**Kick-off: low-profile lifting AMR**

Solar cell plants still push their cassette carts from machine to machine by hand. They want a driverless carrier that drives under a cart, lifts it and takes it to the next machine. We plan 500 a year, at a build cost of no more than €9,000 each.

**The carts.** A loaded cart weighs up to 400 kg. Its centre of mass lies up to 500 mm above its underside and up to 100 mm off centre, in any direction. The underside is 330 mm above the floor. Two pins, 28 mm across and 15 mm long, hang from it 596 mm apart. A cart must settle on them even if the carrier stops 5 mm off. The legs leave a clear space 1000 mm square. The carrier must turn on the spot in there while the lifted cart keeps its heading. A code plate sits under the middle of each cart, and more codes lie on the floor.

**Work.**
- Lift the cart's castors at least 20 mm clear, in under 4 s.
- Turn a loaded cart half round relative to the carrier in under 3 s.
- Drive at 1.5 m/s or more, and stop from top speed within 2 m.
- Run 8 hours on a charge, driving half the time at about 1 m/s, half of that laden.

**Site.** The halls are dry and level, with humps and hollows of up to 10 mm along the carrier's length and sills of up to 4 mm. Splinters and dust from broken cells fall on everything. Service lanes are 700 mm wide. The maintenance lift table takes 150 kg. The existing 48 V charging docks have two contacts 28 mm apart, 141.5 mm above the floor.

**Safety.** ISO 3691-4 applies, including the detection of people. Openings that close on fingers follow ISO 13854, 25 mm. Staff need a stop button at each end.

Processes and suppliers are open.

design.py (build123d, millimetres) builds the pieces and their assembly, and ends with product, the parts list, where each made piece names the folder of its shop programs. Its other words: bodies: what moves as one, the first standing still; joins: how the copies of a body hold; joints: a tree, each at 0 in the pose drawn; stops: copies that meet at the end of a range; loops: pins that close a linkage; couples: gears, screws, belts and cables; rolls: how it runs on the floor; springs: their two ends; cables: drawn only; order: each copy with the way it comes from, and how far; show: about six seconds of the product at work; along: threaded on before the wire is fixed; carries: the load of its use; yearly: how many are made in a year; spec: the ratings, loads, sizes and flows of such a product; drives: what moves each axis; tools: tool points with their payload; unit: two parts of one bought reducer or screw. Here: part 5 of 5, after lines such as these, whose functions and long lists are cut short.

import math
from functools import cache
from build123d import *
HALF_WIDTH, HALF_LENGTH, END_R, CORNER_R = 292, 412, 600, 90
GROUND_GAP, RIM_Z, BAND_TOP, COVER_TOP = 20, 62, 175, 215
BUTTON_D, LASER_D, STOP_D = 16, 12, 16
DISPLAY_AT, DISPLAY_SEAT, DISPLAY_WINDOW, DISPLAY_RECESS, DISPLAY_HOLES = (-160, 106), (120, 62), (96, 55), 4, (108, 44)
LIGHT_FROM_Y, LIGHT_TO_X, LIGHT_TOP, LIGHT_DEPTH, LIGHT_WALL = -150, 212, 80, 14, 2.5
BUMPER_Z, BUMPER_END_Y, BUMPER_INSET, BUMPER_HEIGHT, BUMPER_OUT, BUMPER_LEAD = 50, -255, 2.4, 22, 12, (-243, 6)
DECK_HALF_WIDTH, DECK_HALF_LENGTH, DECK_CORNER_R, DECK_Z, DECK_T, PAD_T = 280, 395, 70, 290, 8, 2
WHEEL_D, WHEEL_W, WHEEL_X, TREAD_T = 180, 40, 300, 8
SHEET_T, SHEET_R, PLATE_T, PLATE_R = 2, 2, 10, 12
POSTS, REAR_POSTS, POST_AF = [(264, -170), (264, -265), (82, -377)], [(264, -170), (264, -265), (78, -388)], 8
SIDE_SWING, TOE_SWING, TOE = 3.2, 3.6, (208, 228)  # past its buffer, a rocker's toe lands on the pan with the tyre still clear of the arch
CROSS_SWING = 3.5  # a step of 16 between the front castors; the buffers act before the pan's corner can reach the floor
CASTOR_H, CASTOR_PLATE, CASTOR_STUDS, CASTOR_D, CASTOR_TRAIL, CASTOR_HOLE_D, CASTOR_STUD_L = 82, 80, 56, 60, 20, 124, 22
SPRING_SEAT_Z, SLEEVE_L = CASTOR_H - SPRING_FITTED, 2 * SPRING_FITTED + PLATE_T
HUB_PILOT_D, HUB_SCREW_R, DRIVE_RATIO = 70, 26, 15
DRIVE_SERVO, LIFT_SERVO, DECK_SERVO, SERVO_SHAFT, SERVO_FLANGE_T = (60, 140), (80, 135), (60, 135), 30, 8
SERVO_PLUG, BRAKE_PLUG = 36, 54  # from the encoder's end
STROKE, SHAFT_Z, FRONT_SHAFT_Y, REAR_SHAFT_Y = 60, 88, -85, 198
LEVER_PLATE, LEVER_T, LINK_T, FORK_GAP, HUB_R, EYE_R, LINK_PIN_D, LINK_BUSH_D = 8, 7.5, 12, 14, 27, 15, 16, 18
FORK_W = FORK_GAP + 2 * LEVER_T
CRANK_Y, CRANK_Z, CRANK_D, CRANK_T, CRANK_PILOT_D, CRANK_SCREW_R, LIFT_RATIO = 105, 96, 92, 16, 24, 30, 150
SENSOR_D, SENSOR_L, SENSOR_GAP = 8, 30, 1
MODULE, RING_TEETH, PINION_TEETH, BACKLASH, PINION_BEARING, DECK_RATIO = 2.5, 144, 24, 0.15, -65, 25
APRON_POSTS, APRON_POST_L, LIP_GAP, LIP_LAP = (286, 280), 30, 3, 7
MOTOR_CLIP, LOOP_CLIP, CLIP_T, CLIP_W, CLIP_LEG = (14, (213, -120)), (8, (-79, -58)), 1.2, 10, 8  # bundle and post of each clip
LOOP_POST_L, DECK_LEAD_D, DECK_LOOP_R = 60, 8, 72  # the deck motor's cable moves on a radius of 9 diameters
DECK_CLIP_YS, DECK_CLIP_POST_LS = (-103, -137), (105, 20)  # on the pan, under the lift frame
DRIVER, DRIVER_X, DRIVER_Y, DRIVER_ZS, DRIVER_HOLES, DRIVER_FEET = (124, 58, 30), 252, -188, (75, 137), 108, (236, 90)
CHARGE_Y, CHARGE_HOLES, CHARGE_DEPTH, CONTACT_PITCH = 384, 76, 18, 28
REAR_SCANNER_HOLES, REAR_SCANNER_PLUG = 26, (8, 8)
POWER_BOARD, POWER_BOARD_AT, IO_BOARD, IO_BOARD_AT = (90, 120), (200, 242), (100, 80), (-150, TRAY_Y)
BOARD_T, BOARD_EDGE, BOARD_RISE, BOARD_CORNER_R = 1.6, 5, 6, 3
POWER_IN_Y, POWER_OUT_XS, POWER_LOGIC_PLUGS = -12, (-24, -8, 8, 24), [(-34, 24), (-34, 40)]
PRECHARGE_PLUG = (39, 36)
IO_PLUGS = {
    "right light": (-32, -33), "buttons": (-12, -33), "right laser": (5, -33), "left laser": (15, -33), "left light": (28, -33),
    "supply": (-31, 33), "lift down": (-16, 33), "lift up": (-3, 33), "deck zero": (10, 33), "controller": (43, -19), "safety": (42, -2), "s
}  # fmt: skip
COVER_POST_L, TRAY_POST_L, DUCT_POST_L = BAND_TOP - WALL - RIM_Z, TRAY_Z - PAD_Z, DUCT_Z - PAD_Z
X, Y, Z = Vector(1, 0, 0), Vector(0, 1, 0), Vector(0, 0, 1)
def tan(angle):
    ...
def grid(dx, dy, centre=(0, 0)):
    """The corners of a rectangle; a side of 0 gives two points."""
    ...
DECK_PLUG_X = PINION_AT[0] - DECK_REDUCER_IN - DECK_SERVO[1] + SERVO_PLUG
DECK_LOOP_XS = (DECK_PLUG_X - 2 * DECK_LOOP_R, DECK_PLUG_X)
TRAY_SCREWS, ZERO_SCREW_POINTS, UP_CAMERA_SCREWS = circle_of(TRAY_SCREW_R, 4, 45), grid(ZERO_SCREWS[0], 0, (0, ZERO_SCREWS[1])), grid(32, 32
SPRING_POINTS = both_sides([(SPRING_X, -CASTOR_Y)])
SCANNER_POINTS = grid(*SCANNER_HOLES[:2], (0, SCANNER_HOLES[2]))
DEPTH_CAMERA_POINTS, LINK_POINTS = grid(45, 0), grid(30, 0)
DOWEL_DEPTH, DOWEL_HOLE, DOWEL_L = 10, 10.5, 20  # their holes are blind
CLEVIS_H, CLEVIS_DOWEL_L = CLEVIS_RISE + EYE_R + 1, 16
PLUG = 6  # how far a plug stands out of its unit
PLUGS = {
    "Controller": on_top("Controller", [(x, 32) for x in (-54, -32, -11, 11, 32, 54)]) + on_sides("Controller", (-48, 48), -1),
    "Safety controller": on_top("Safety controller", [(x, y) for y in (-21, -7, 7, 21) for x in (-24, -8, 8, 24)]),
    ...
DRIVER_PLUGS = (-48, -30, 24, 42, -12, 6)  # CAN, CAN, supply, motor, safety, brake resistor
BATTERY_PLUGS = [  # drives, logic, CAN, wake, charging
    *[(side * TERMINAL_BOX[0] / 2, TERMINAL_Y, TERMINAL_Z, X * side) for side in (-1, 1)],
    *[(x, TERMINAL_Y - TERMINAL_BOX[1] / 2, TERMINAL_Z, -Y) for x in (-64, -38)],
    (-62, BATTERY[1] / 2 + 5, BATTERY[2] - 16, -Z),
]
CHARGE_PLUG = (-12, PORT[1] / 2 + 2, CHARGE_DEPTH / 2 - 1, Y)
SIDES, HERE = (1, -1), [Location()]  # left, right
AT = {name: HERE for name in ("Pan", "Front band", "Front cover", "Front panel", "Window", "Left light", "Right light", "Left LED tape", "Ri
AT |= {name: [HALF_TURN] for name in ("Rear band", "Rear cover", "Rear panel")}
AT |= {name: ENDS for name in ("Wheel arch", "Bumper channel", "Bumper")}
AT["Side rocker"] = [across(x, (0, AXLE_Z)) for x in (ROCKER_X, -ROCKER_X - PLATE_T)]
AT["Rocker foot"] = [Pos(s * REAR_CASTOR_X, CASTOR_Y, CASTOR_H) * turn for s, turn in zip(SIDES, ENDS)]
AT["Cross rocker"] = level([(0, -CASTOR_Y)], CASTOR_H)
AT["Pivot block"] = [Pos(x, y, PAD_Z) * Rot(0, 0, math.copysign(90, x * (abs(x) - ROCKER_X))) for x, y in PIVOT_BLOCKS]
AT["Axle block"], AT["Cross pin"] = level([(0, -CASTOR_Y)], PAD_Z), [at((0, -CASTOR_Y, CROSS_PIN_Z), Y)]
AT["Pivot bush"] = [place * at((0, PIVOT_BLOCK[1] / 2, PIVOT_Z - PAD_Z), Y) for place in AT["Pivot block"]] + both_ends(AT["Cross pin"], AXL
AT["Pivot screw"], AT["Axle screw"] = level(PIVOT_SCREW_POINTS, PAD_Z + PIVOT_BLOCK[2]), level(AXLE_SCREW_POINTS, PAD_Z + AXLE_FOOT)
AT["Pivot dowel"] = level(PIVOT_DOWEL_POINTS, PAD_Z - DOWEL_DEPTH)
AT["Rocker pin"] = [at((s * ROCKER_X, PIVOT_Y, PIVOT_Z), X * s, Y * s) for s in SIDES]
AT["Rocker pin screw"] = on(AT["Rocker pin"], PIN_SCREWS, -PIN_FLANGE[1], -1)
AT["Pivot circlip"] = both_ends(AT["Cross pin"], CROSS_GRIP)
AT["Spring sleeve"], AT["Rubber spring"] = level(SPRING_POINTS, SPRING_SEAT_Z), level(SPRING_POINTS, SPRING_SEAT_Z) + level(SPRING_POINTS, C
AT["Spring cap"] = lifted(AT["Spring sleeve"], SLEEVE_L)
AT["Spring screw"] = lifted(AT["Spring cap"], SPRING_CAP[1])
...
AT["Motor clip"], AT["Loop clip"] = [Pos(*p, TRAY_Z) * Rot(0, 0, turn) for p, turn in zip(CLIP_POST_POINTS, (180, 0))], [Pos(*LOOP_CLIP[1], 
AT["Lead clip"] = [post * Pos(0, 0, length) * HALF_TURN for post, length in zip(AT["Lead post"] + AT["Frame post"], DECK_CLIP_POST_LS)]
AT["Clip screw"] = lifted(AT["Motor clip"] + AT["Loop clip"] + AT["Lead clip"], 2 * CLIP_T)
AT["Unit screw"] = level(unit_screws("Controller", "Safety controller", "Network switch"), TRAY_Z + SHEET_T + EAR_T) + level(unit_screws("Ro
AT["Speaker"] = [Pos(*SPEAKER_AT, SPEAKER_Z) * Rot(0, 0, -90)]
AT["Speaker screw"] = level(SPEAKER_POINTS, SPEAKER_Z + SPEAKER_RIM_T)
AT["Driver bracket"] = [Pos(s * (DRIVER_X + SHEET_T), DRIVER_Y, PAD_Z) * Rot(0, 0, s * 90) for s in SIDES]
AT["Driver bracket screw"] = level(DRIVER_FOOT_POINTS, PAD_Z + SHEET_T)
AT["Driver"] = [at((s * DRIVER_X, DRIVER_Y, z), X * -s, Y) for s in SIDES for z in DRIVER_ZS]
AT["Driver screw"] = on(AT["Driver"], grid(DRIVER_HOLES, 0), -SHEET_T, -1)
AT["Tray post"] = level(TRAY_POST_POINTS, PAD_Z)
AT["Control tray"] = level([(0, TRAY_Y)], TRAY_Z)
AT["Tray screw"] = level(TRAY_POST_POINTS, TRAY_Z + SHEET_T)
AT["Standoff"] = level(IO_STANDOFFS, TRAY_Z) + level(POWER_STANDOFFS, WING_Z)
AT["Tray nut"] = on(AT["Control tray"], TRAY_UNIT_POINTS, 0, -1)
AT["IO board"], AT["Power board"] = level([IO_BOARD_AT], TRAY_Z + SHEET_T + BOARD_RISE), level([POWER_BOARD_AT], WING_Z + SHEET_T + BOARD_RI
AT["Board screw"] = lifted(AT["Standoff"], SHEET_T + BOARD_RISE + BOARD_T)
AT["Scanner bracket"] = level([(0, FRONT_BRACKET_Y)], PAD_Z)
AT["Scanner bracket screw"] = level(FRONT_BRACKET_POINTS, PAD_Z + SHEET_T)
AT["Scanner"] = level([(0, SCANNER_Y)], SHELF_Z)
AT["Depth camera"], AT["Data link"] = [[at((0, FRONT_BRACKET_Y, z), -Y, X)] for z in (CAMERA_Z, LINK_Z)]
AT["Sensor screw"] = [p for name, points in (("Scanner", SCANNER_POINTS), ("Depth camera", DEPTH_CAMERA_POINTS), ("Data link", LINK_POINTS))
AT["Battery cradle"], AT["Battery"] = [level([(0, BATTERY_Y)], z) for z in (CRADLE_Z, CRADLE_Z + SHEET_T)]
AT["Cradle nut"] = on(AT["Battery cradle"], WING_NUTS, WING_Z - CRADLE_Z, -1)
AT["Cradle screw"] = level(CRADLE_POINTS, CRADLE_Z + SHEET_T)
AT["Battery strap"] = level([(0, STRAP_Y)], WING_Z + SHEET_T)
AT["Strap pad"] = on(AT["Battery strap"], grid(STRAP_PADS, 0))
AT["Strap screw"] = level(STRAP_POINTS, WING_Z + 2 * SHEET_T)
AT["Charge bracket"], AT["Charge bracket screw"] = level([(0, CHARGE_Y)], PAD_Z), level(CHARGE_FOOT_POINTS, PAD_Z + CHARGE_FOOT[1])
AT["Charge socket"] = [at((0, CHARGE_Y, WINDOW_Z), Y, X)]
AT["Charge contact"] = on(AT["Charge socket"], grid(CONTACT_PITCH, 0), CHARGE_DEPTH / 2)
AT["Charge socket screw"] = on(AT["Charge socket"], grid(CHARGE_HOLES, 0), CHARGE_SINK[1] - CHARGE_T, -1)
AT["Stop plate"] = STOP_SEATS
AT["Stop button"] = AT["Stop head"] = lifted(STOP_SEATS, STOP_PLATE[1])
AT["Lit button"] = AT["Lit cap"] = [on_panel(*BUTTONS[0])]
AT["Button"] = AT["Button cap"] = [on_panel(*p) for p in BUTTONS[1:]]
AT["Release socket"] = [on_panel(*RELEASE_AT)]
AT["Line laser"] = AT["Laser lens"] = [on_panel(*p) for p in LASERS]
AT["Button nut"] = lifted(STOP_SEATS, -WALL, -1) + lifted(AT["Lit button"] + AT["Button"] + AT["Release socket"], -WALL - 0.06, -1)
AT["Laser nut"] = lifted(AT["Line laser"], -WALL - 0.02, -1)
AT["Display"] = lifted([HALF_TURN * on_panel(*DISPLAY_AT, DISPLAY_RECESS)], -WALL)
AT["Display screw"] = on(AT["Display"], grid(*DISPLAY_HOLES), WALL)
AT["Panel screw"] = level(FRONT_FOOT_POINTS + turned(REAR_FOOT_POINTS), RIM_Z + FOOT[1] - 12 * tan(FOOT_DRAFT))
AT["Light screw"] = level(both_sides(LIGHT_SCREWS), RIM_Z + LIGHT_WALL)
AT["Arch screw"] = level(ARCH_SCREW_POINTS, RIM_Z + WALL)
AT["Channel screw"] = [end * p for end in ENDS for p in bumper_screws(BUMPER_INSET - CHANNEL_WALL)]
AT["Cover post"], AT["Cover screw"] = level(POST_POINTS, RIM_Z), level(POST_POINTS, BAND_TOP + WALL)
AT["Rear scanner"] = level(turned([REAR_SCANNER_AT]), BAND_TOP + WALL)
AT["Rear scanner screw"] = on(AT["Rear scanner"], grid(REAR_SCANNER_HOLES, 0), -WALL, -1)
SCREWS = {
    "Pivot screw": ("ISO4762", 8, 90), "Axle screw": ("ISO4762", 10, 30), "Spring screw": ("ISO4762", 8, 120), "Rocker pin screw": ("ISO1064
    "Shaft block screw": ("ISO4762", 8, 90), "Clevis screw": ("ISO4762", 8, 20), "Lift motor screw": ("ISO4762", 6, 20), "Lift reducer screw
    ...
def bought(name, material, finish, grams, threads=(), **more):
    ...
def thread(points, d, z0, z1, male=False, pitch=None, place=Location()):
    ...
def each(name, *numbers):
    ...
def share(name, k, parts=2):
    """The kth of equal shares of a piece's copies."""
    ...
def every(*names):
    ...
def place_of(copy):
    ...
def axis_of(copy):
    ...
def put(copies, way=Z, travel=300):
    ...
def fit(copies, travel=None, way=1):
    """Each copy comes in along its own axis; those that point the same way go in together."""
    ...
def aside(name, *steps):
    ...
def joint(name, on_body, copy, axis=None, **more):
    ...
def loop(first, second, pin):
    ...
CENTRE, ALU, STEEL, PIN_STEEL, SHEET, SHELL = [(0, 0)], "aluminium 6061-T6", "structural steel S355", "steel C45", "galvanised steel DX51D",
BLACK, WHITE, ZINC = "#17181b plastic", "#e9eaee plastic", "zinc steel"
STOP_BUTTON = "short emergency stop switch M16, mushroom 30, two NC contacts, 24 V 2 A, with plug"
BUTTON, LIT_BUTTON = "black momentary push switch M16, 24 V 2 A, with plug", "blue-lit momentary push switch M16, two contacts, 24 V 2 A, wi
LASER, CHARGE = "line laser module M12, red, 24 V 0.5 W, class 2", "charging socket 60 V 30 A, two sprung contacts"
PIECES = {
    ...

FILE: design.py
    "Up camera": bought("upward code camera with ring light, Ethernet, 24 V 4 W", "aluminium", "black paint", 80, thread(UP_CAMERA_SCREWS, 3, 0, -8)),
    "Scanner": bought("compact lidar, 270 degrees, 25 m, Ethernet, selectable fields with two switching outputs, 24 V 3 W", "PC", "#101114 plastic", 150, thread(SCANNER_POINTS, 3, 0, 8)),
    "Rear scanner": bought("miniature lidar, 12 m, serial, 5 V 1 W", "PC", "#101114 plastic", 45, thread(grid(REAR_SCANNER_HOLES, 0), 3, 0, 7)),
    "Depth camera": bought("depth camera, USB, 5 V 3 W", "aluminium", "#101114 plastic", 75, thread(DEPTH_CAMERA_POINTS, 3, 0, 8)),
    "Data link": bought("infrared data link to the machine stations, 24 V 1 W", "ABS", "black plastic", 30, thread(LINK_POINTS, 3, 0, 8)),
    "Display": bought("touch display 4.3 inch, RS-485, 24 V 2 W", "glass", "#4b74b8 plastic", 130, thread(grid(*DISPLAY_HOLES), 3, 0, -8)),
    "Speaker": bought("warning speaker 52 square, 8 ohm 5 W, with plug", "steel", "black paint", 95),
    "Proximity switch": bought(f"inductive proximity switch M8 x {SENSOR_L}, 2 mm, PNP, 24 V", "stainless steel", "nickel", 14, thread(CENTRE, SENSOR_D, 0, -SENSOR_L, True, 1)),
    "Charge socket": bought(CHARGE, "PA6", BLACK, 70, thread(grid(CHARGE_HOLES, 0), 4, 0, 7)), "Charge contact": bought(CHARGE, "copper", "nickel", 5),
    "Stop button": bought(STOP_BUTTON, "PA6", "black plastic", 10, thread(CENTRE, STOP_D, -0.5, -9.5, True, 1)), "Stop head": bought(STOP_BUTTON, "PA6", "red plastic", 6),
    "Stop plate": bought("yellow legend plate 45 for a 16 mm stop button", "PC", "#e8a417 plastic", 1),
    **{name: bought(unit, "aluminium", "black paint", 12, thread(CENTRE, BUTTON_D, 0, -15, True, 1)) for name, unit in (("Button", BUTTON), ("Lit button", LIT_BUTTON))},
    "Lit cap": bought(LIT_BUTTON, "PC", "#2a62ff plastic", 0.15), "Button cap": bought(BUTTON, "PC", "#3a3d45 plastic", 0.15),
    "Line laser": bought(LASER, "aluminium", "black paint", 12, thread(CENTRE, LASER_D, 0, -15, True, 1)), "Laser lens": bought(LASER, "glass", "#ff3040 plastic", 0.15),
    "Release socket": bought("two-pole panel socket M16 with sprung lid, 24 V 3 A, with plug", "PA6", "white plastic", 10, thread(CENTRE, BUTTON_D, 0, -15, True, 1)),
    **{name: bought("LED strip lamp 24 V 4 W, green, yellow and red, self-adhesive, with plug", "copper on polyimide", "white plastic", 6) for name in ("Left LED tape", "Right LED tape")},
    "Strap pad": bought("self-adhesive EPDM foam pad 60 x 30 x 8, firm", "foam", "black rubber", 2.8),

    **{name: bought(f"nylon P-clip {d} mm, {CLIP_W} wide, M4, black", "PA6", "black plastic", grams, flexible=True) for name, d, grams in (("Motor clip", MOTOR_CLIP[0], 1.05), ("Loop clip", LOOP_CLIP[0], 0.75), ("Lead clip", DECK_LEAD_D, 0.75))},
    "Grommet": bought("rubber cable grommet, bore 8, for a 14 mm hole in 2 mm sheet", "rubber", "black rubber", 0.9),
    "Bumper": bought("pressure-sensitive safety edge 22 x 12, two-wire, 8k2", "rubber", "black rubber", 190),
    # Fasteners
    **{name: {"bought": f"{standard} M{d}x{length}"} for name, (standard, d, length) in SCREWS.items()},
    **{name: {"bought": f"ISO2338 {d}x{length}"} for name, d, length in (("Pivot dowel", 8, DOWEL_L), ("Ring dowel", 8, DOWEL_L), ("Shaft block dowel", 6, DOWEL_L), ("Clevis dowel", 6, CLEVIS_DOWEL_L))},
    "Castor nut": {"bought": "ISO7040 M8"}, "Switch nut": {"bought": "ISO4035 M8x1"}, **{name: {"bought": "CLINCH M4"} for name in ("Tray nut", "Cradle nut", "Camera nut")}, "Standoff": {"bought": f"STANDOFF M3x{SHEET_T + BOARD_RISE}"},
    "Button nut": bought("thin panel nut M16x1, hexagon 19, 2.5 thick, brass", "brass", "nickel", 2.6, thread(CENTRE, BUTTON_D, 0, 2.5, pitch=1)),
    "Laser nut": bought("thin panel nut M12x1, hexagon 14, 2 thick, brass", "brass", "nickel", 1, thread(CENTRE, LASER_D, 0, 2, pitch=1)),
    **{name: bought(f"male-female hexagon standoff M4 x {length} + 8, {POST_AF} across flats, steel", "steel", ZINC, round(0.42 * length), thread(CENTRE, 4, 0, -8, True) + thread(CENTRE, 4, length, length - 14)) for name, length in (("Cover post", COVER_POST_L), ("Tray post", TRAY_POST_L), ("Clip post", TRAY_POST_L), ("Loop post", LOOP_POST_L), *zip(("Lead post", "Frame post"), DECK_CLIP_POST_LS), ("Duct post", DUCT_POST_L), ("Apron post", APRON_POST_L))},
}  # fmt: skip
for name in ("Wheel screw", "Deck screw", "Display screw", "Cover screw", "Apron screw", "Pinion screw", "Shroud screw"):
    PIECES[name]["finish"] = "blackened steel"

SIDE_NAMES, CORNERS = ("left", "right"), ("rear left", "rear right", "front left", "front right")
LINK_NAMES, SHAFT_NAMES = [f"{end} {side} link" for end in ("front", "rear") for side in ("right", "left")], ("front shaft", "rear shaft")


def pinned(*numbers):
    return [copy for k in numbers for copy in each("Link pin", k) + each("Link circlip", 2 * k - 1, 2 * k)]


def castor(k):
    return each("Castor plate", k) + each("Castor fork", k) + share("Castor wheel", k, 4)


BODIES = {
    "chassis": ["Pan-1"],
    "cross rocker": every("Cross rocker", "Cross pin", "Pivot circlip") + each("Castor plate", 3, 4) + share("Castor nut", 2),
    "front shaft": ["Lift shaft-1", *each("Lever", 1, 2, 3, 4), *each("Tie arm", 1, 2), *each("Fork spacer", 1, 2, 3), "Short spacer-1", "Long spacer-1", *share("Thrust washer", 1), *pinned(1, 2, 9)],
    "rear shaft": ["Lift shaft-2", *each("Lever", 5, 6, 7, 8), *each("Drive lever"), *each("Tie arm", 3, 4), *each("Fork spacer", 4, 5, 6, 7, 8), *each("Short spacer", 2, 3), *share("Thrust washer", 2), *pinned(3, 4, 10, 11)],
    **{name: each("Lift link", k) + each("Link bush", k, k + 4) for k, name in enumerate(LINK_NAMES, 1)},
    "tie rod": ["Tie rod-1", *each("Link bush", 9, 10)],
    "connecting rod": every("Connecting rod", "Rod bearing outer") + ["Link bush-11"],
    "crank": every("Crank", "Lift output", "Crank screw", "Crank pin", "Crank spacer", "Rod bearing inner", "Crank circlip"),
    "lift rotor": every("Lift rotor", "Lift input"),
    "lift": every("Lift frame", "Clevis", "Clevis dowel", "Clevis screw", "Guide post", "Guide post screw", "Ring inner", "Ring dowel", "Ring screw", "Deck reducer", "Deck reducer screw", "Deck motor", "Deck motor screw", "Camera tray", "Camera tray screw", "Up camera", "Up camera screw", "Zero bracket", "Zero bracket screw", "Apron", "Apron lip", "Apron skirt", "Apron post", "Apron screw", "Pinion guard", "Guard screw")
    + pinned(5, 6, 7, 8) + ["Grommet-1", "Frame post-1", "Lead clip-2", "Clip screw-5", "Proximity switch-3", *share("Switch nut", 3, 3)],
    "pinion": every("Pinion", "Deck output", "Key", "End washer", "Pinion screw"),
    "deck rotor": every("Deck rotor", "Deck input"),
    "deck": every("Deck", "Ring outer", "Pedestal", "Pedestal screw", "Zero target", "Shroud", "Shroud screw", "Clamp plate", "Clamp screw", "Pad", "Deck screw", "Socket"),
}  # fmt: skip
JOINTS = [
    joint("cross rocker", "chassis", "Cross pin-1", range=[-CROSS_SWING, CROSS_SWING]),  # the rockers swing on an uneven floor
    {**joint("lift", "chassis", "Lift frame-1", range=[0, STROKE]), "type": "slide"},
    *[joint(name, "chassis", f"Lift shaft-{k}") for k, name in enumerate(SHAFT_NAMES, 1)],
    *[joint(name, SHAFT_NAMES[k > 2], f"Link pin-{k}") for k, name in enumerate(LINK_NAMES, 1)],
    joint("tie rod", "rear shaft", "Link pin-10"),
    joint("crank", "chassis", "Crank-1", X),
    joint("connecting rod", "crank", "Rod bearing inner-1"),
    joint("lift rotor", "chassis", "Lift rotor-1", X),
    joint("deck", "lift", "Ring outer-1"),
    joint("pinion", "lift", "Pinion-1"),
    joint("deck rotor", "lift", "Deck rotor-1"),
]
for k, side in enumerate(SIDE_NAMES, 1):
    BODIES[f"{side} rocker"] = [*[c for name in ("Side rocker", "Rocker foot", "Rocker pin", "Rocker pin screw", "Drive reducer", "Reducer screw", "Drive motor", "Drive motor screw") for c in share(name, k)], f"Castor plate-{k}", *share("Castor nut", k, 4)]
    BODIES[f"{side} wheel"] = [c for name in ("Wheel hub", "Tread", "Wheel screw", "Drive output") for c in share(name, k)]
    BODIES[f"{side} rotor"] = [f"Drive rotor-{k}", f"Drive input-{k}"]
    JOINTS += [joint(f"{side} rocker", "chassis", f"Rocker pin-{k}", X, range=[-SIDE_SWING, SIDE_SWING]), joint(f"{side} wheel", f"{side} rocker", f"Wheel hub-{k}", X), joint(f"{side} rotor", f"{side} rocker", f"Drive rotor-{k}", X)]
CASTOR_WHEELS = [(f"{corner} castor wheel {n}", f"Castor wheel-{2 * k + n}") for k, corner in enumerate(CORNERS) for n in (1, 2)]
for k, corner in enumerate(CORNERS, 1):
    BODIES[f"{corner} castor"] = [f"Castor fork-{k}"]
    JOINTS += [joint(f"{corner} castor", f"{SIDE_NAMES[k - 1]} rocker" if k < 3 else "cross rocker", f"Castor fork-{k}")]
for name, copy in CASTOR_WHEELS:
    BODIES[name] = [copy]
    JOINTS += [joint(name, name.rsplit(" ", 2)[0], copy, X)]

JOINS = [
    *[[copy, "Pan-1", "press"] for copy in every("Pivot dowel", "Shaft block dowel")],
    *[[copy, "Ring inner-1", "press"] for copy in each("Ring dowel")],
    *[[copy, seat, "press"] for name, seats in (("Shaft bush", each("Shaft block")), ("Guide bush", each("Guide column")), ("Clevis dowel", each("Clevis"))) for k, seat in enumerate(seats, 1) for copy in share(name, k, len(seats))],
    *[[bush, seat, "press"] for bush, seat in zip(each("Pivot bush"), each("Pivot block") + 2 * each("Axle block"))],
    *[[foot, rocker, "weld"] for foot, rocker in zip(each("Rocker foot"), each("Side rocker"))],
    *[[bush, link, "press"] for bush, link in zip(each("Link bush"), 2 * each("Lift link") + 2 * ["Tie rod-1"] + ["Connecting rod-1"])],
    *[[copy, sheet, "press"] for k, nut, sheet in ((1, "Tray nut", "Control tray-1"), (2, "Cradle nut", "Battery cradle-1")) for copy in share("Standoff", k) + each(nut)],
    *[[copy, "Camera bracket-1", "press"] for copy in each("Camera nut")],
    *[[copy, "Deck-1", "press"] for copy in each("Socket")],
    ["Rod bearing outer-1", "Connecting rod-1", "press"], ["Crank pin-1", "Crank-1", "press"],
    *[[tread, hub, "overmould"] for tread, hub in zip(each("Tread"), each("Wheel hub"))],
    ["Grommet-1", "Camera tray-1", "snap"],
    *[[copy, "Battery strap-1", "glue"] for copy in each("Strap pad")], *[[copy, "Apron-1", "glue"] for copy in every("Apron lip", "Apron skirt")],
    ["Pad-1", "Deck-1", "glue"], ["Window-1", "Front band-1", "glue"], ["Left LED tape-1", "Left light-1", "glue"], ["Right LED tape-1", "Right light-1", "glue"],
]  # fmt: skip


def bushed_block(n):
    return aside(f"pivot block {n}", put(f"Pivot block-{n}"), fit(each("Pivot bush", n), 20))


def castor_steps(k):
    return put(castor(k), -Z, 40) + fit(share("Castor nut", k, 4), 20)


def drive_unit(k):
    side, out = SIDE_NAMES[k - 1], X * SIDES[k - 1]
    rocker = aside(f"{side} rocker", put(f"Side rocker-{k}"), put(f"Rocker foot-{k}", -out, 20))
    unit = aside(
        f"{side} drive unit",
        put(f"@{side} rocker"), put(f"Rocker pin-{k}", -out, 40), fit(share("Rocker pin screw", k)), put(f"@pivot block {2 * k - 1}", -out, 30), put(f"@pivot block {2 * k}", out, 30),
        put([f"Drive {part}-{k}" for part in ("reducer", "output", "input")], -out, 60), fit(share("Reducer screw", k)),
        put([f"Drive motor-{k}", f"Drive rotor-{k}"], -out, 40), fit(share("Drive motor screw", k)), castor_steps(k),
    )  # fmt: skip
    return rocker + bushed_block(2 * k - 1) + bushed_block(2 * k) + unit + put(f"@{side} drive unit") + fit(share("Pivot screw", k))


def wheel_on(k):
    side, out = SIDE_NAMES[k - 1], X * SIDES[k - 1]
    wheel = aside(f"{side} wheel", put(f"Wheel hub-{k}"), put(f"Tread-{k}", out, 50))
    return wheel + put(f"@{side} wheel", out, 50) + fit(share("Wheel screw", k))


def pin_in(k, way=X):
    return put(f"Link pin-{k}", way, FORK_W + 6) + fit(share("Link circlip", k, len(LINK_JOINTS)), 3)


def bushed(name, link, bushes):
    return aside(name, put(link), fit(each("Link bush", *bushes), LINK_T + 2))


def lift_shaft(k):
    """Levers and spacers are stacked on the hexagon from its right end."""
    name, links = SHAFT_NAMES[k - 1], {1: (1, 2), 2: (4,)}[k]
    stack = sorted((c for c in BODIES[name] if c.split("-")[0] in ("Lever", "Drive lever", "Tie arm", "Fork spacer", "Short spacer", "Long spacer")), key=lambda c: place_of(c).position.X)
    blocks = [step for n in (2 * k - 1, 2 * k) for step in aside(f"shaft block {n}", put(f"Shaft block-{n}"), fit(each("Shaft bush", n), 25))]
    shaft = aside(
        name, put(f"Lift shaft-{k}"), *[put(copy, X, 420) for copy in stack], fit(share("Thrust washer", k), 35),
        *[put(f"@{LINK_NAMES[n - 1]}", Z, 60) + pin_in(n) for n in links], put(f"@shaft block {2 * k - 1}", -X, 30), put(f"@shaft block {2 * k}", X, 30),
    )  # fmt: skip
    return blocks + shaft + put(f"@{name}") + fit(share("Shaft block screw", k))


def switch_in(k):
    inner, outer = share("Switch nut", k, 3)
    return fit(each("Proximity switch", k), SENSOR_L, -1) + fit([inner], SENSOR_L) + fit([outer], SENSOR_L)


def stop_in(k):
    return fit(each("Stop plate", k), 20) + fit(each("Stop button", k) + each("Stop head", k), 40) + fit(each("Button nut", k), 35)


ORDER = [
    *put("Pan-1"), *put(every("Pivot dowel", "Shaft block dowel")), *[step for pair in zip(each("Buffer stud"), each("Buffer")) for step in put(list(pair))],
    # Front axle
    *aside("axle block", put("Axle block-1"), fit(each("Pivot bush", 5, 6), 20)), *put("@axle block"), *fit("Axle screw"), *put(share("Rubber spring", 1)), *put(each("Spring sleeve")),
    *aside("front axle", put("Cross rocker-1"), castor_steps(3), castor_steps(4)), *put("@front axle"),
    *put(share("Rubber spring", 2)), *put(each("Spring cap")), *fit("Spring screw"), *put("Cross pin-1", Y, 136), *fit("Pivot circlip", 6),  # the springs' screws draw the ears into line with the block
    *put(every("Brake resistor", "Converter", "Speaker")), *fit("Floor unit screw"), *fit("Speaker screw"),
    *aside("floor camera", put("Camera bracket-1"), put(each("Camera nut"), -Z, 12), put("Floor camera-1"), fit("Floor camera screw")), *put("@floor camera"), *fit("Camera bracket screw"),
    # Lift linkage
    *[step for k in (1, 2) for step in aside(f"column {k}", put(f"Guide column-{k}"), put(f"Guide bush-{k}", Z, 20)) + put(f"@column {k}")], *fit("Column screw"),
    *aside("connecting rod", put("Connecting rod-1"), put(every("Rod bearing inner", "Rod bearing outer"), X, 20), put("Link bush-11", X, 20)),
    *aside("crank", put("Crank-1"), put("Crank pin-1", X, 50)),
    *aside("lift drive", put(every("Lift reducer", "Lift output", "Lift input")), put("@crank", -X, 20), fit("Crank screw"), put("Crank spacer-1", -X, 35), put("@connecting rod", -X, 25), fit("Crank circlip", 6), put(every("Lift motor", "Lift rotor"), X, 40), fit("Lift motor screw")),
    *put("@lift drive"), *fit("Lift reducer screw"),
    *[step for k, name in enumerate(LINK_NAMES, 1) for step in bushed(name, f"Lift link-{k}", (k, k + 4))], *lift_shaft(1), *lift_shaft(2),
    *pin_in(11, -X), *put(f"@{LINK_NAMES[2]}"), *pin_in(3, -X),
    *bushed("tie rod", "Tie rod-1", (9, 10)), *put("@tie rod"), *pin_in(9), *pin_in(10),
    *aside("limit switches", put("Limit bracket-1"), switch_in(1), switch_in(2)), *put("@limit switches"), *fit("Limit bracket screw"),
    # Drive units
    *drive_unit(1), *drive_unit(2), *put(every("Clip post", "Loop post", "Lead post")), *put([*every("Motor clip", "Loop clip"), "Lead clip-1"]), *fit(each("Clip screw", 1, 2, 3, 4)),
    # Lift frame: it comes with its clevises and rests on its posts while each link is swung up and pinned
    *[step for k in range(1, 5) for step in aside(f"clevis {k}", put(f"Clevis-{k}"), put(share("Clevis dowel", k, 4), Z, 20))],
    *aside("deck drive", put(every("Deck reducer", "Deck output", "Deck input")), put(every("Deck motor", "Deck rotor"), -X, 40), fit("Deck motor screw")),
    *aside("lift frame", put("Lift frame-1"), *[put(f"@clevis {k}", -Z, 20) for k in range(1, 5)], fit("Clevis screw"), put(each("Guide post"), -Z, 10), fit("Guide post screw"), put("Frame post-1", -Z, 10), put("Lead clip-2", -Z, 10), fit(["Clip screw-5"]), put("@deck drive", -Z, 60), fit("Deck reducer screw"), fit("Key", 10)),
    *put("@lift frame"), *[step for k in (5, 6, 7, 8) for step in pin_in(k, X * (-1) ** k)], *[{"put": [copy], "path": [list(Vector(axis_of(copy)) * 30), [0, 0, 300]]} for copy in each("Stop screw")],
    *wheel_on(1), *wheel_on(2),  # the wheels cover the rockers' key holes
    # Turntable
    *aside("slewing ring", put(every("Ring inner", "Ring outer")), put(each("Ring dowel"), -Z, 20)), *put("@slewing ring"), *fit("Ring screw"), *put("Pinion-1"), *put("End washer-1"), *fit("Pinion screw"),
    *aside("camera tray", put("Camera tray-1"), fit(["Grommet-1"], 10), put("Up camera-1", -Z, 20), fit("Up camera screw")), *put("@camera tray"), *fit("Camera tray screw"),
    *aside("zero switch", put("Zero bracket-1"), switch_in(3)), *put("@zero switch"), *fit("Zero bracket screw"),
    # Electrics
    *put(each("Duct post")), *put(each("Cable duct")), *fit("Duct screw"),
    *put(each("Driver bracket")), *fit("Driver bracket screw"), *put(each("Driver", 1, 3)), *put(each("Driver", 2, 4)), *fit("Driver screw"),
    *aside("front sensors", put("Scanner bracket-1"), put("Scanner-1"), put(every("Depth camera", "Data link"), -Y, 20), fit("Sensor screw")), *put("@front sensors"), *fit("Scanner bracket screw"),
    *put(each("Tray post")), *aside("control tray", put("Control tray-1"), put(share("Standoff", 1) + each("Tray nut"), -Z, 12)), *put("@control tray"), *fit("Tray screw"), *put("Pinion guard-1"), *fit("Guard screw"),
    *aside("cradle", put("Battery cradle-1"), put(share("Standoff", 2) + each("Cradle nut"), -Z, 12)), *put("@cradle"),
    *fit("Cradle screw"), *put("Charge bracket-1"), *fit("Charge bracket screw"), *put(every("Charge socket", "Charge contact"), Y, 20), {"put": each("Charge socket screw"), "path": [[0, -20, 0], [0, 0, 300]]},
    *put("Battery-1"), *aside("strap", put("Battery strap-1"), put(each("Strap pad"), -Z, 50)), *put("@strap"), *fit("Strap screw"),
    *put(every("Controller", "Safety controller", "Network switch", "Router", "Contactor", "IO board", "Power board")), *fit("Unit screw"), *fit("Board screw"),
    # Skin
    *put("Bumper channel-1", -Y, 200), *put("Bumper channel-2", Y, 200), *fit("Channel screw"), *[{"put": [f"Bumper-{k}"], "along": f"Bumper channel-{k}"} for k in (1, 2)],
    *[step for side in ("Left", "Right") for step in aside(f"{side.lower()} light", put(f"{side} light-1"), put(f"{side} LED tape-1", Z, 20)) + put(f"@{side.lower()} light")], *fit("Light screw"),
    *aside("front panel", put("Front panel-1"), stop_in(1), *[fit([body, cap], 40) for body, cap in zip(every("Lit button", "Button", "Line laser"), every("Lit cap", "Button cap", "Laser lens"))], fit("Release socket", 40), fit(each("Button nut", 3, 4, 5, 6, 7), 35), fit("Laser nut", 35)),
    *aside("rear panel", put("Rear panel-1"), stop_in(2), fit("Display", 20, -1), fit("Display screw")),
    *put("@front panel", -Y, 100), *put("@rear panel", Y, 100), *fit("Panel screw"),
    *put(each("Wheel arch")), *fit("Arch screw"), *put(each("Cover post")),
    *aside("front band", put("Front band-1"), put("Window-1", Y, 20)), *put("@front band"), *put("Rear band-1"), *put("Front cover-1"),
    *aside("rear cover", put("Rear cover-1"), put("Rear scanner-1"), fit("Rear scanner screw")), *put("@rear cover"), *fit("Cover screw"),
    # Deck
    *put(each("Apron post")), *aside("apron", put("Apron-1"), put("Apron lip-1", -Z, 10), put("Apron skirt-1", -Z, 10)), *put("@apron"), *fit("Apron screw"),
    *aside("pedestal", put("Pedestal-1"), fit("Zero target"), put("Shroud-1", X, 200), put("Shroud-2", -X, 200), fit("Clamp plate", 20), fit("Clamp screw"), fit("Shroud screw")), *put("@pedestal"), *fit("Pedestal screw"),
    *aside("deck", put("Deck-1"), put(each("Socket")), put("Pad-1")), *put("@deck"), *fit("Deck screw"),
]  # fmt: skip

# Where leads leave each electric part, in its own coordinates: x, y, z and the way out
def mouths(plugs):
    return [(*(Vector(point) + way * PLUG), way) for *point, way in plugs]


LEAD_TAIL = (HALF_WIDTH - LIGHT_DEPTH + 4, LIGHT_FROM_Y - 3, RIM_Z + 10)
MOUTHS = {
    **{name: mouths(plugs) for name, plugs in {**PLUGS, "Battery": BATTERY_PLUGS, "Charge socket": [CHARGE_PLUG]}.items()},
    **{f"{name} motor": [(frame / 2 + 7, side * 11, plug - length, Y * side) for plug in (SERVO_PLUG, BRAKE_PLUG) for side in (-1, 1)] for name, (frame, length) in (("Drive", DRIVE_SERVO), ("Lift", LIFT_SERVO), ("Deck", DECK_SERVO))},
    "Driver": [(x, 0, DRIVER[2], Z) for x in DRIVER_PLUGS],
    "IO board": [(*p, BOARD_T + 3, Z) for p in IO_PLUGS.values()] + [(IO_PLUGS["buttons"][0] + dx, IO_PLUGS["buttons"][1], BOARD_T + 3, Z) for dx in (-7.5, -2.5, 2.5, 7.5)],
    "Power board": [(-POWER_BOARD[0] / 2, POWER_IN_Y, BOARD_T + 4, -X), *[(x, -POWER_BOARD[1] / 2, BOARD_T + 3, -Y) for x in POWER_OUT_XS], *[(*p, BOARD_T + 3, Z) for p in [*POWER_LOGIC_PLUGS, PRECHARGE_PLUG]]],
    "Rear scanner": [(-REAR_SCANNER_PLUG[0] / 2, 0, 1.5 - REAR_SCANNER_PLUG[1], -X)], "Scanner": [(side * (22 + PLUG), 0, 11, X * side) for side in (-1, 1)], "Depth camera": [(44 + PLUG, 0, 8, X)], "Data link": [(28 + PLUG, 0, 8, X)],
    "Up camera": [(-21 - PLUG, 0, -9, -X)], "Display": [(20, 0, -12 - PLUG, -Z)], "Speaker": [(0, 26, 16, Y)], "Proximity switch": [(0, 0, -SENSOR_L, -Z)],
    "Stop button": [(0, 0, -28, -Z)], "Button": [(0, 0, -26, -Z)], "Lit button": [(0, y, -26, -Z) for y in (-3, 3)], "Line laser": [(0, 0, -32, -Z)], "Release socket": [(0, 0, -26, -Z)],
    "Left LED tape": [(*LEAD_TAIL, Y)], "Right LED tape": [(-LEAD_TAIL[0], *LEAD_TAIL[1:], Y)], "Bumper": [(HALF_WIDTH + 6, BUMPER_END_Y, BUMPER_Z, Y)],
}  # fmt: skip

DECK_LOOP = [(x, DECK_CLIP_YS[0] + CLIP_W / 2 + DECK_LOOP_R, (clip * Pos(0, 0, DECK_LEAD_D / 2 + CLIP_T)).position.Z, DECK_LOOP_R) for x, clip in zip(DECK_LOOP_XS, AT["Lead clip"])]
BODY_OF = {copy: body for body, copies in BODIES.items() for copy in copies}


def cable(d, start, corners, end, riding=0):
    """From a plug (copy, number) round the corners to another. It bends to three diameters, or to a corner's fourth number; the last corners ride with the end's body."""
    ends = [(BODY_OF.get(copy, "chassis"), (place_of(copy) * Pos(MOUTHS[copy.rsplit("-", 1)[0]][k - 1][:3])).position) for copy, k in (start, end)]
    points = [ends[0][1], *[Vector(corner[:3]) for corner in corners], ends[1][1]]
    radii = [corner[3] if len(corner) > 3 else 3 * d for corner in corners]
    ways = [(b - a).normalized() for a, b in zip(points, points[1:])]
    through = [(ends[0][0], points[0], ways[0])]
    for k, (corner, a, b) in enumerate(zip(points[1:], ways, ways[1:])):
        body, reach = ends[1][0] if k >= len(corners) - riding else "chassis", radii[k] * tan(a.get_angle(b) / 2)
        through += [(body, point, way) for point, way in ((corner - a * reach, a), (corner + b * reach, b)) if (point - through[-1][1]).length > 1]
    through = [row for row in through if (row[1] - points[-1]).length > 1] + [(ends[1][0], points[-1], ways[-1])]
    return {"d": d, "finish": "black rubber", "through": [[body, [round(v, 1) for v in point], [round(v, 3) for v in way]] for body, point, way in through]}


# Electrics. Every lead ends in a keyed plug. The harness passes the lift in the two ducts. P-clips, which open to take a finished lead, hold the
# motor leads and the loops; the ties that bundle the harness on the trays are left out
#   Leads that follow the lift are of drag-chain grade, rated for torsion, and move on 7.5 diameters or more. The deck motor's is clamped on pan and frame, so no flexing reaches a plug
#   48 V drive rail: battery (30 Ah, 40 A, 60 A peak) -> contactor (100 A) -> power board -> one 20 A 58 V fuse and one 2.5 mm2 pair for each driver.
#     Braking current returns to the battery; if that is full or cut off, the chopper of Driver-1 burns it in the brake resistor
#     (2.2 ohm, 26 A at 57 V; a laden stop from full speed is 0.9 kJ)
#   Precharge: a 24 V output of the safety controller draws in the power board's relay, which fills the rail through a slow 0.5 A fuse, 22 ohm and two contacts.
#     An optocoupler reports the rail above 40 V. The contactor closes 0.4 s after that report; with no report in 0.5 s the relay drops and the contactor stays open.
#     A rail still live 5 s after a stop shows a stuck contact, and bars the reset
#   48 V logic rail: battery (5 A 58 V fuse on the power board) -> converter, with a return of its own all the way;
#     charging socket (25 A) -> the battery's own port, dead until its BMS sees the dock
#   On and off: one contact of the lit button wakes the BMS, the other tells the IO board; the controller puts the BMS to sleep over CAN
#   24 V rail: converter (isolated, 6 A; 4.3 A drawn at most) -> IO board -> controller, network switch, lamps, switches and, through a 3.5 A fuse, safety controller,
#     which feeds coils, brakes and the drivers' logic: 1.3 A driving, 2.04 A with all four brakes open (7 W each, the lift's 11 W)
#   A shift: 130 W on average (driving half the time at 1 m/s, half of that laden); 80% of 1400 Wh lasts 8.6 h
#   Motors: Driver-1 left wheel, Driver-2 lift, Driver-3 right wheel, Driver-4 deck (20 A, 50 A peak); one hybrid cable each carries phases, encoder and,
#     for lift and deck, the spring brake from the driver's safe brake output. The wheel brakes have leads of their own from the safety controller.
#     CAN runs from the controller through all four drivers to the battery
#   Stop circuit: both stop buttons (two channels) and both bumpers -> safety controller. The motors brake along a watched ramp of 1.2 m/s2; at standstill,
#     or after 1.6 s at the latest, it opens both channels of each driver's safe torque off, drops the contactor and lets all four brakes close.
#     It reads the contactor's mirror contact, and takes no reset while that shows a weld. The logic stays on
#   Scanner's fields, chosen by the speed that the drivers' safety cables report: the same ramp, then torque off with the contactor left closed;
#     the robot drives on by itself once the field is free. It backs only onto its charger, at 0.1 m/s, watched by the rear scanner and bumper
#   Brake release: while Button-2 is held, the safety controller keeps torque off and feeds the wheel brakes from the 24 V rail, whatever has stopped
#     the robot; the BMS keeps a reserve for this when the battery is too low to drive.
#     With the battery dead, a hand-held 24 V pack at the release socket feeds the safety controller's line instead (1.3 A);
#     two diodes on the IO board keep pack and rail apart
#   Ethernet: network switch -> controller and, with 24 V, scanner, both code cameras and router.
#     Controller -> depth camera, rear scanner, data link, display, speaker
#   IO board inputs: lift down, lift up, deck zero, three buttons; outputs: both light strips, both line lasers, the power button's lamp. There is no fan
CABLES = [
    cable(9, ("Battery-1", 1), [(-93, 258, 176), (-156, 236, 192)], ("Contactor-1", 2)),  # battery to contactor
    cable(9, ("Contactor-1", 1), [(-151, 208, 192), (-105, 252, 190), (106, 252, 190), (148, 230, 186)], ("Power board-1", 1)),  # drive rail, over the battery's terminal box
    cable(7, ("Charge socket-1", 1), [(-12, 392, 93), (-46, 392, 93), (-62, 377, 121)], ("Battery-1", 5)),  # charging
    cable(5, ("Battery-1", 2), [(91, 258, 176), (133, 258, 207), (166, 266, 207)], ("Power board-1", 6)),  # logic rail
    cable(6, ("Power board-1", 5), [(224, 176, 185), (239, 154, 179), (239, -40, 179), (218, -72, 179), (210, -125, 129), (203, -163, 76)], ("Driver-1", 3)),  # left wheel driver
    cable(6, ("Power board-1", 4), [(208, 174, 185), (232, 152, 179), (232, -39, 179), (211, -71, 179), (202, -164, 137)], ("Driver-2", 3)),  # lift driver
    cable(6, ("Power board-1", 3), [(192, 173, 185), (225, 150, 179), (225, -38, 179), (204, -70, 179), (188, -179, 158), (134, -233, 148), (-112, -229, 108), (-216, -164, 75)], ("Driver-3", 3)),  # right wheel driver
    cable(6, ("Power board-1", 2), [(176, 171, 185), (218, 147, 179), (218, -37, 179), (197, -69, 179), (188, -177, 146), (167, -232, 164), (-119, -230, 113), (-215, -164, 137)], ("Driver-4", 3)),  # deck driver
    cable(5, ("Driver-1", 6), [(218, -182, 75), (149, -189, 46)], ("Brake resistor-1", 1)),  # brake resistor
    cable(4, ("Power board-1", 7), [(165, 282, 205), (204, 176, 206), (226, 132, 187), (226, -40, 187), (204, -72, 187), (223, -145, 166), (144, -214, 137), (127, -139, 117), (17, -125, 84)], ("Converter-1", 1)),  # converter
    cable(4, ("Converter-1", 2), [(-18, -126, 73), (-95, -155, 121), (-135, -200, 134), (-155, -223, 140), (-181, -253, 147)], ("IO board-1", 6)),  # 24 V
    cable(DECK_LEAD_D, ("Driver-4", 4), [(DECK_LOOP_XS[0], -140, DECK_LOOP[0][2]), *DECK_LOOP, (DECK_PLUG_X, -150, DECK_LOOP[1][2])], ("Deck motor-1", 1), 2),  # deck motor: clip on the pan, free half circle, clip on the lift frame
    cable(8, ("Driver-1", 4), [(198, -146, 75), (198, -146, 126), (198, -38, 126), (76, -38, 127)], ("Drive motor-1", 2), 1),  # left wheel motor
    cable(8, ("Driver-3", 4), [(-198, -146, 75), (-198, -146, 126), (-198, -38, 126), (-76, -38, 127)], ("Drive motor-2", 1), 1),  # right wheel motor
    cable(8, ("Driver-2", 4), [(185, -143, 135), (188, -86, 185), (219, -38, 187), (219, 148, 187), (148, 169, 191), (99, 148, 143)], ("Lift motor-1", 2)),  # lift motor
    cable(3, ("Safety controller-1", 8), [(122, -262, 166), (202, -164, 131), (202, -91, 131), (180, -48, 137), (94, -25, 127)], ("Drive motor-1", 4), 1),  # left wheel brake
    cable(3, ("Safety controller-1", 15), [(94, -278, 161), (-101, -271, 182), (-202, -164, 131), (-202, -81, 131), (-186, -40, 134), (-94, -28, 127)], ("Drive motor-2", 3), 1),  # right wheel brake
    cable(4, ("Safety controller-1", 3), [(136, -278, 165), (146, -263, 166), (215, -200, 75)], ("Driver-1", 5)),  # safe torque off, left wheel
    cable(4, ("Safety controller-1", 4), [(137, -261, 167), (217, -200, 137)], ("Driver-2", 5)),  # safe torque off, lift
    cable(4, ("Safety controller-1", 12), [(108, -262, 170), (-91, -262, 170), (-217, -200, 75)], ("Driver-3", 5)),  # safe torque off, right wheel
    cable(4, ("Safety controller-1", 16), [(94, -262, 164), (-70, -262, 164), (-189, -200, 137)], ("Driver-4", 5)),  # safe torque off, deck
    cable(3, ("Safety controller-1", 14), [(94, -295, 162), (-142, -267, 167), (-198, -207, 153), (-214, -68, 176), (-218, -32, 182), (-218, 133, 182), (-177, 188, 186)], ("Contactor-1", 3)),  # contactor coil
    cable(3, ("Safety controller-1", 11), [(108, -278, 172), (-117, -262, 161), (-190, -203, 144), (-199, -109, 173), (-223, -49, 182), (-223, 132, 182), (-203, 189, 186)], ("Contactor-1", 4)),  # contactor's mirror contact
    cable(4, ("Safety controller-1", 7), [(121, -276, 175), (222, -129, 159), (215, -73, 187), (236, -42, 187), (236, 132, 187), (239, 267, 197), (239, 278, 194)], ("Power board-1", 8)),  # precharge relay and the rail's optocoupler
    cable(3, ("Safety controller-1", 1), [(136, -310, 161), (136, -326, 161), (156, -343, 110)], ("Stop button-1", 1)),  # front stop button
    cable(3, ("Safety controller-1", 10), [(108, -294, 161), (-98, -264, 169), (-181, -213, 162), (-219, -94, 175), (-228, -37, 177), (-228, 137, 177), (-205, 203, 156), (-167, 314, 120), (-157, 345, 110)], ("Stop button-2", 1)),  # rear stop button
    cable(3, ("Safety controller-1", 9), [(108, -310, 167), (-37, -348, 167), (-37, -368, 151)], ("Scanner-1", 1)),  # scanner's fields
    cable(3, ("Safety controller-1", 2), [(138, -294, 177), (228, -269, 133), (275, -243, 50), (298, -243, 50)], ("Bumper-1", 1)),  # front bumper
    cable(3, ("Safety controller-1", 6), [(122, -294, 166), (-112, -268, 169), (-192, -196, 152), (-213, -88, 180), (-238, -53, 177), (-238, 132, 177), (-262, 207, 144), (-274, 243, 50), (-298, 243, 50)], ("Bumper-2", 1)),  # rear bumper
    cable(2.5, ("Safety controller-1", 5), [(122, -310, 163), (27, -330, 163), (-172, -348, 93)], ("Button-2", 1)),  # brake release button
    cable(3, ("IO board-1", 14), [(-164, -319, 150), (-126, -354, 150), (-117, -356, 93)], ("Release socket-1", 1)),  # hand-held pack for the brakes
    cable(5, ("IO board-1", 11), [(-106, -288, 162), (94, -310, 169)], ("Safety controller-1", 13)),  # safety controller, 4 x 0.5 mm2
    cable(4, ("Controller-1", 1), [(-54, -254, 182), (-107, -305, 161)], ("IO board-1", 10)),  # controller
    cable(3, ("IO board-1", 12), [(-107, -272, 163), (159, -266, 162)], ("Network switch-1", 6)),  # network switch
    cable(4, ("Controller-1", 5), [(32, -254, 184), (206, -236, 137)], ("Driver-2", 1)),  # CAN
    cable(4, ("Driver-2", 2), [(210, -218, 137), (210, -218, 75)], ("Driver-1", 2)),  # CAN
    cable(4, ("Driver-1", 1), [(218, -236, 75), (162, -241, 116), (-162, -241, 116), (-218, -236, 75)], ("Driver-3", 1)),  # CAN, inside the control tray's flange
    cable(4, ("Driver-3", 2), [(-210, -218, 75), (-210, -236, 137)], ("Driver-4", 1)),  # CAN
    cable(4, ("Driver-4", 2), [(-211, -218, 137), (-209, -200, 142), (-217, -80, 173), (-223, -32, 177), (-223, 136, 177), (-133, 194, 191), (-64, 234, 176)], ("Battery-1", 3)),  # CAN
    cable(4, ("Controller-1", 4), [(11, -254, 179), (159, -286, 169)], ("Network switch-1", 5)),  # Ethernet
    cable(4, ("Network switch-1", 4), [(159, -306, 172), (76, -368, 172), (31, -368, 151)], ("Scanner-1", 2)),  # scanner
    cable(4, ("Network switch-1", 1), [(184, -307, 171), (-165, -272, 165), (-203, -175, 165), (-220, -75, 184), (-229, -44, 182), (-229, 160, 182), (-229, 186, 186)], ("Router-1", 1)),  # router
    cable(4, ("Network switch-1", 2), [(185, -286, 176), (194, -152, 131), (194, -89, 131), (177, -47, 131), (10, -40, 117)], ("Floor camera-1", 1)),  # floor camera
    cable(4, ("Network switch-1", 3), [(185, -266, 169), (-1, -243, 169), (-139, -242, 159), (-194, -168, 131), (-194, -92, 131), (-121, -40, 119), (-93, -44, 125), (-62, -44, 125), (-62, -44, 54, 31), (0, -44, 54, 31), (0, -44, 176)], ("Up camera-1", 1), 2),  # upward camera: through the loop clip, then a hanging loop
    cable(4, ("Controller-1", 8), [(48, -353, 141), (66, -385, 83)], ("Depth camera-1", 1)),  # depth camera
    cable(3, ("Controller-1", 7), [(-48, -343, 141), (43, -343, 141), (43, -385, 128)], ("Data link-1", 1)),  # data link
    cable(4, ("Controller-1", 6), [(55, -254, 177), (97, -265, 177), (226, -164, 152), (210, -72, 187), (231, -41, 187), (231, 136, 187), (181, 190, 196), (143, 227, 180), (130, 352, 106)], ("Display-1", 1)),  # display
    cable(3, ("Controller-1", 3), [(-12, -254, 176), (-107, -221, 164), (-205, -179, 161), (-223, -76, 182), (-233, -38, 177), (-233, 132, 177), (-229, 164, 171), (-178, 279, 159), (-123, 347, 170)], ("Rear scanner-1", 1)),  # rear scanner
    cable(3, ("Controller-1", 2), [(-32, -254, 179), (-75, -232, 161), (-155, -205, 46)], ("Speaker-1", 1)),  # speaker, ahead of the deck motor
    cable(3, ("IO board-1", 7), [(-166, -253, 143), (-136, -214, 136), (-103, -135, 51)], ("Proximity switch-1", 1)),  # lift down

    cable(3, ("IO board-1", 8), [(-153, -253, 143), (-95, -146, 126), (-95, -134, 126)], ("Proximity switch-2", 1)),  # lift up
    cable(3, ("IO board-1", 9), [(-140, -253, 145), (-189, -184, 145), (-198, -140, 133), (-198, -90, 133), (-134, -48, 125), (-64, -48, 125), (-64, -52, 54, 25), (-14, -52, 54, 25), (-14, -52, 214), (0, -70, 240)], ("Proximity switch-3", 1), 3),  # deck zero: through the loop clip, then a hanging loop
    cable(2.5, ("IO board-1", 1), [(-182, -319, 173), (-282, -177, 170), (-282, -142, 72)], ("Right LED tape-1", 1)),  # right light
    cable(2.5, ("IO board-1", 5), [(-122, -319, 173), (148, -285, 173), (282, -170, 169), (282, -143, 72)], ("Left LED tape-1", 1)),  # left light
    cable(2.5, ("IO board-1", 3), [(-145, -319, 143), (-106, -332, 130), (-106, -357, 120)], ("Line laser-1", 1)),  # right laser
    cable(2.5, ("IO board-1", 4), [(-135, -319, 144), (-70, -341, 119), (102, -341, 119)], ("Line laser-2", 1)),  # left laser
    cable(2.5, ("IO board-1", 13), [(-170, -319, 140), (-173, -330, 140), (-173, -349, 116)], ("Lit button-1", 1)),  # power button
    cable(2.5, ("Lit button-1", 2), [(-170, -344, 122), (-168, -321, 140), (-192, -182, 158), (-218, -32, 177), (-218, 135, 177), (-129, 188, 192), (-38, 236, 176)], ("Battery-1", 4)),  # wakes the battery
    cable(2.5, ("IO board-1", 15), [(-160, -319, 141), (-146, -327, 141), (-146, -356, 93)], ("Button-3", 1)),  # start button
    cable(2.5, ("IO board-1", 16), [(-154, -319, 140), (-143, -326, 140), (-147, -358, 119)], ("Button-1", 1)),  # reset button
]  # fmt: skip

PAYLOAD_KG = 400
product = {
    "name": "Low-profile lifting AMR, 400 kg",
    "yearly": 500,
    "pieces": PIECES,
    "bodies": BODIES,
    "joins": JOINS,
    "joints": JOINTS,
    "loops": [*[loop(name, "lift", f"Link pin-{k}") for k, name in enumerate(LINK_NAMES, 5)], loop("tie rod", "front shaft", "Link pin-9"), loop("connecting rod", "rear shaft", "Link pin-11")],
    "couples": [
        *[{"follows": f"{side} rotor", "drive": f"{side} wheel", "ratio": DRIVE_RATIO, "between": [f"Drive input-{k}", f"Drive output-{k}"], "unit": True} for k, side in enumerate(SIDE_NAMES, 1)],
        {"follows": "lift rotor", "drive": "crank", "ratio": -LIFT_RATIO, "between": ["Lift input-1", "Lift output-1"], "unit": True},
        {"follows": "pinion", "drive": "deck", "ratio": -RING_TEETH / PINION_TEETH, "between": ["Pinion-1", "Ring outer-1"]},
        {"follows": "deck rotor", "drive": "pinion", "ratio": DECK_RATIO, "between": ["Deck input-1", "Deck output-1"], "unit": True},
    ],
    "stops": [
        # The crank's dead centres end the lift's stroke; these two stops lie just beyond them
        {"joint": "lift", "at": 0, "between": ["Guide post-1", "Pan-1"]},
        {"joint": "lift", "at": STROKE, "between": ["Guide post-1", "Stop screw-1"]},
        *[{"joint": f"{side} rocker", "at": SIDE_SWING, "between": [f"Drive reducer-{k}", f"Buffer-{7 - 3 * k}"]} for k, side in enumerate(SIDE_NAMES, 1)],
        *[{"joint": f"{side} rocker", "at": -SIDE_SWING, "between": [f"Side rocker-{k}", f"Buffer-{8 - 3 * k}"]} for k, side in enumerate(SIDE_NAMES, 1)],
        *[{"joint": "cross rocker", "at": s * CROSS_SWING, "between": ["Cross rocker-1", f"Buffer-{k}"]} for s, k in ((1, 6), (-1, 3))],
    ],
    "springs": [
        {"copy": copy, "from": ["chassis", [*p, seat]], "to": ["cross rocker", [*p, arm]]}
        for k, seat, arm in ((1, SPRING_SEAT_Z, CASTOR_H), (2, SPRING_SEAT_Z + SLEEVE_L, CASTOR_H + PLATE_T))
        for copy, p in zip(share("Rubber spring", k), SPRING_POINTS)
    ],
    "drives": [
        *[{"joint": f"{side} wheel", "by": [f"Drive motor-{k}", f"Drive rotor-{k}"], "rated": 22, "peak": 45, "speed": 1200, "brake": True} for k, side in enumerate(SIDE_NAMES, 1)],
        {"joint": "lift", "by": ["Lift motor-1", "Lift rotor-1"], "rated": 5500, "peak": 9000, "speed": 30, "brake": True},  # the motor turns the crank; forces are those at mid-stroke
        {"joint": "deck", "by": ["Deck motor-1", "Deck rotor-1"], "rated": 160, "peak": 220, "speed": 120, "brake": True},
    ],
    "tools": [{"on": "Deck-1", "at": [0, 0, DECK_Z + DECK_T + PAD_T], "payload_kg": PAYLOAD_KG}],
    "carries": [{"on": ["Pad-1"], "newtons": PAYLOAD_KG * 10}],
    "rolls": {"along": [0, -1, 0], "wheels": [["left wheel", "Tread-1"], ["right wheel", "Tread-2"], *[list(pair) for pair in CASTOR_WHEELS]]},
    "cables": CABLES,
    "order": ORDER,
    "show": [
        {"light": True, "seconds": 0.5},
        {"move": {"roll": 400}, "seconds": 1.5},
        {"move": {"lift": STROKE}, "seconds": 2},
        {"move": {"deck": 180}, "seconds": 1.5},
        {"move": {"roll": 0}, "seconds": 1.5},
        {"move": {"lift": 0}, "seconds": 2},
    ],
    "spec": {"grams": 116000, "size": [2 * WHEEL_X, 2 * (HALF_LENGTH + BUMPER_OUT - BUMPER_INSET), DECK_Z + DECK_T + PAD_T], "volts": 48, "run_hours": 8},
}
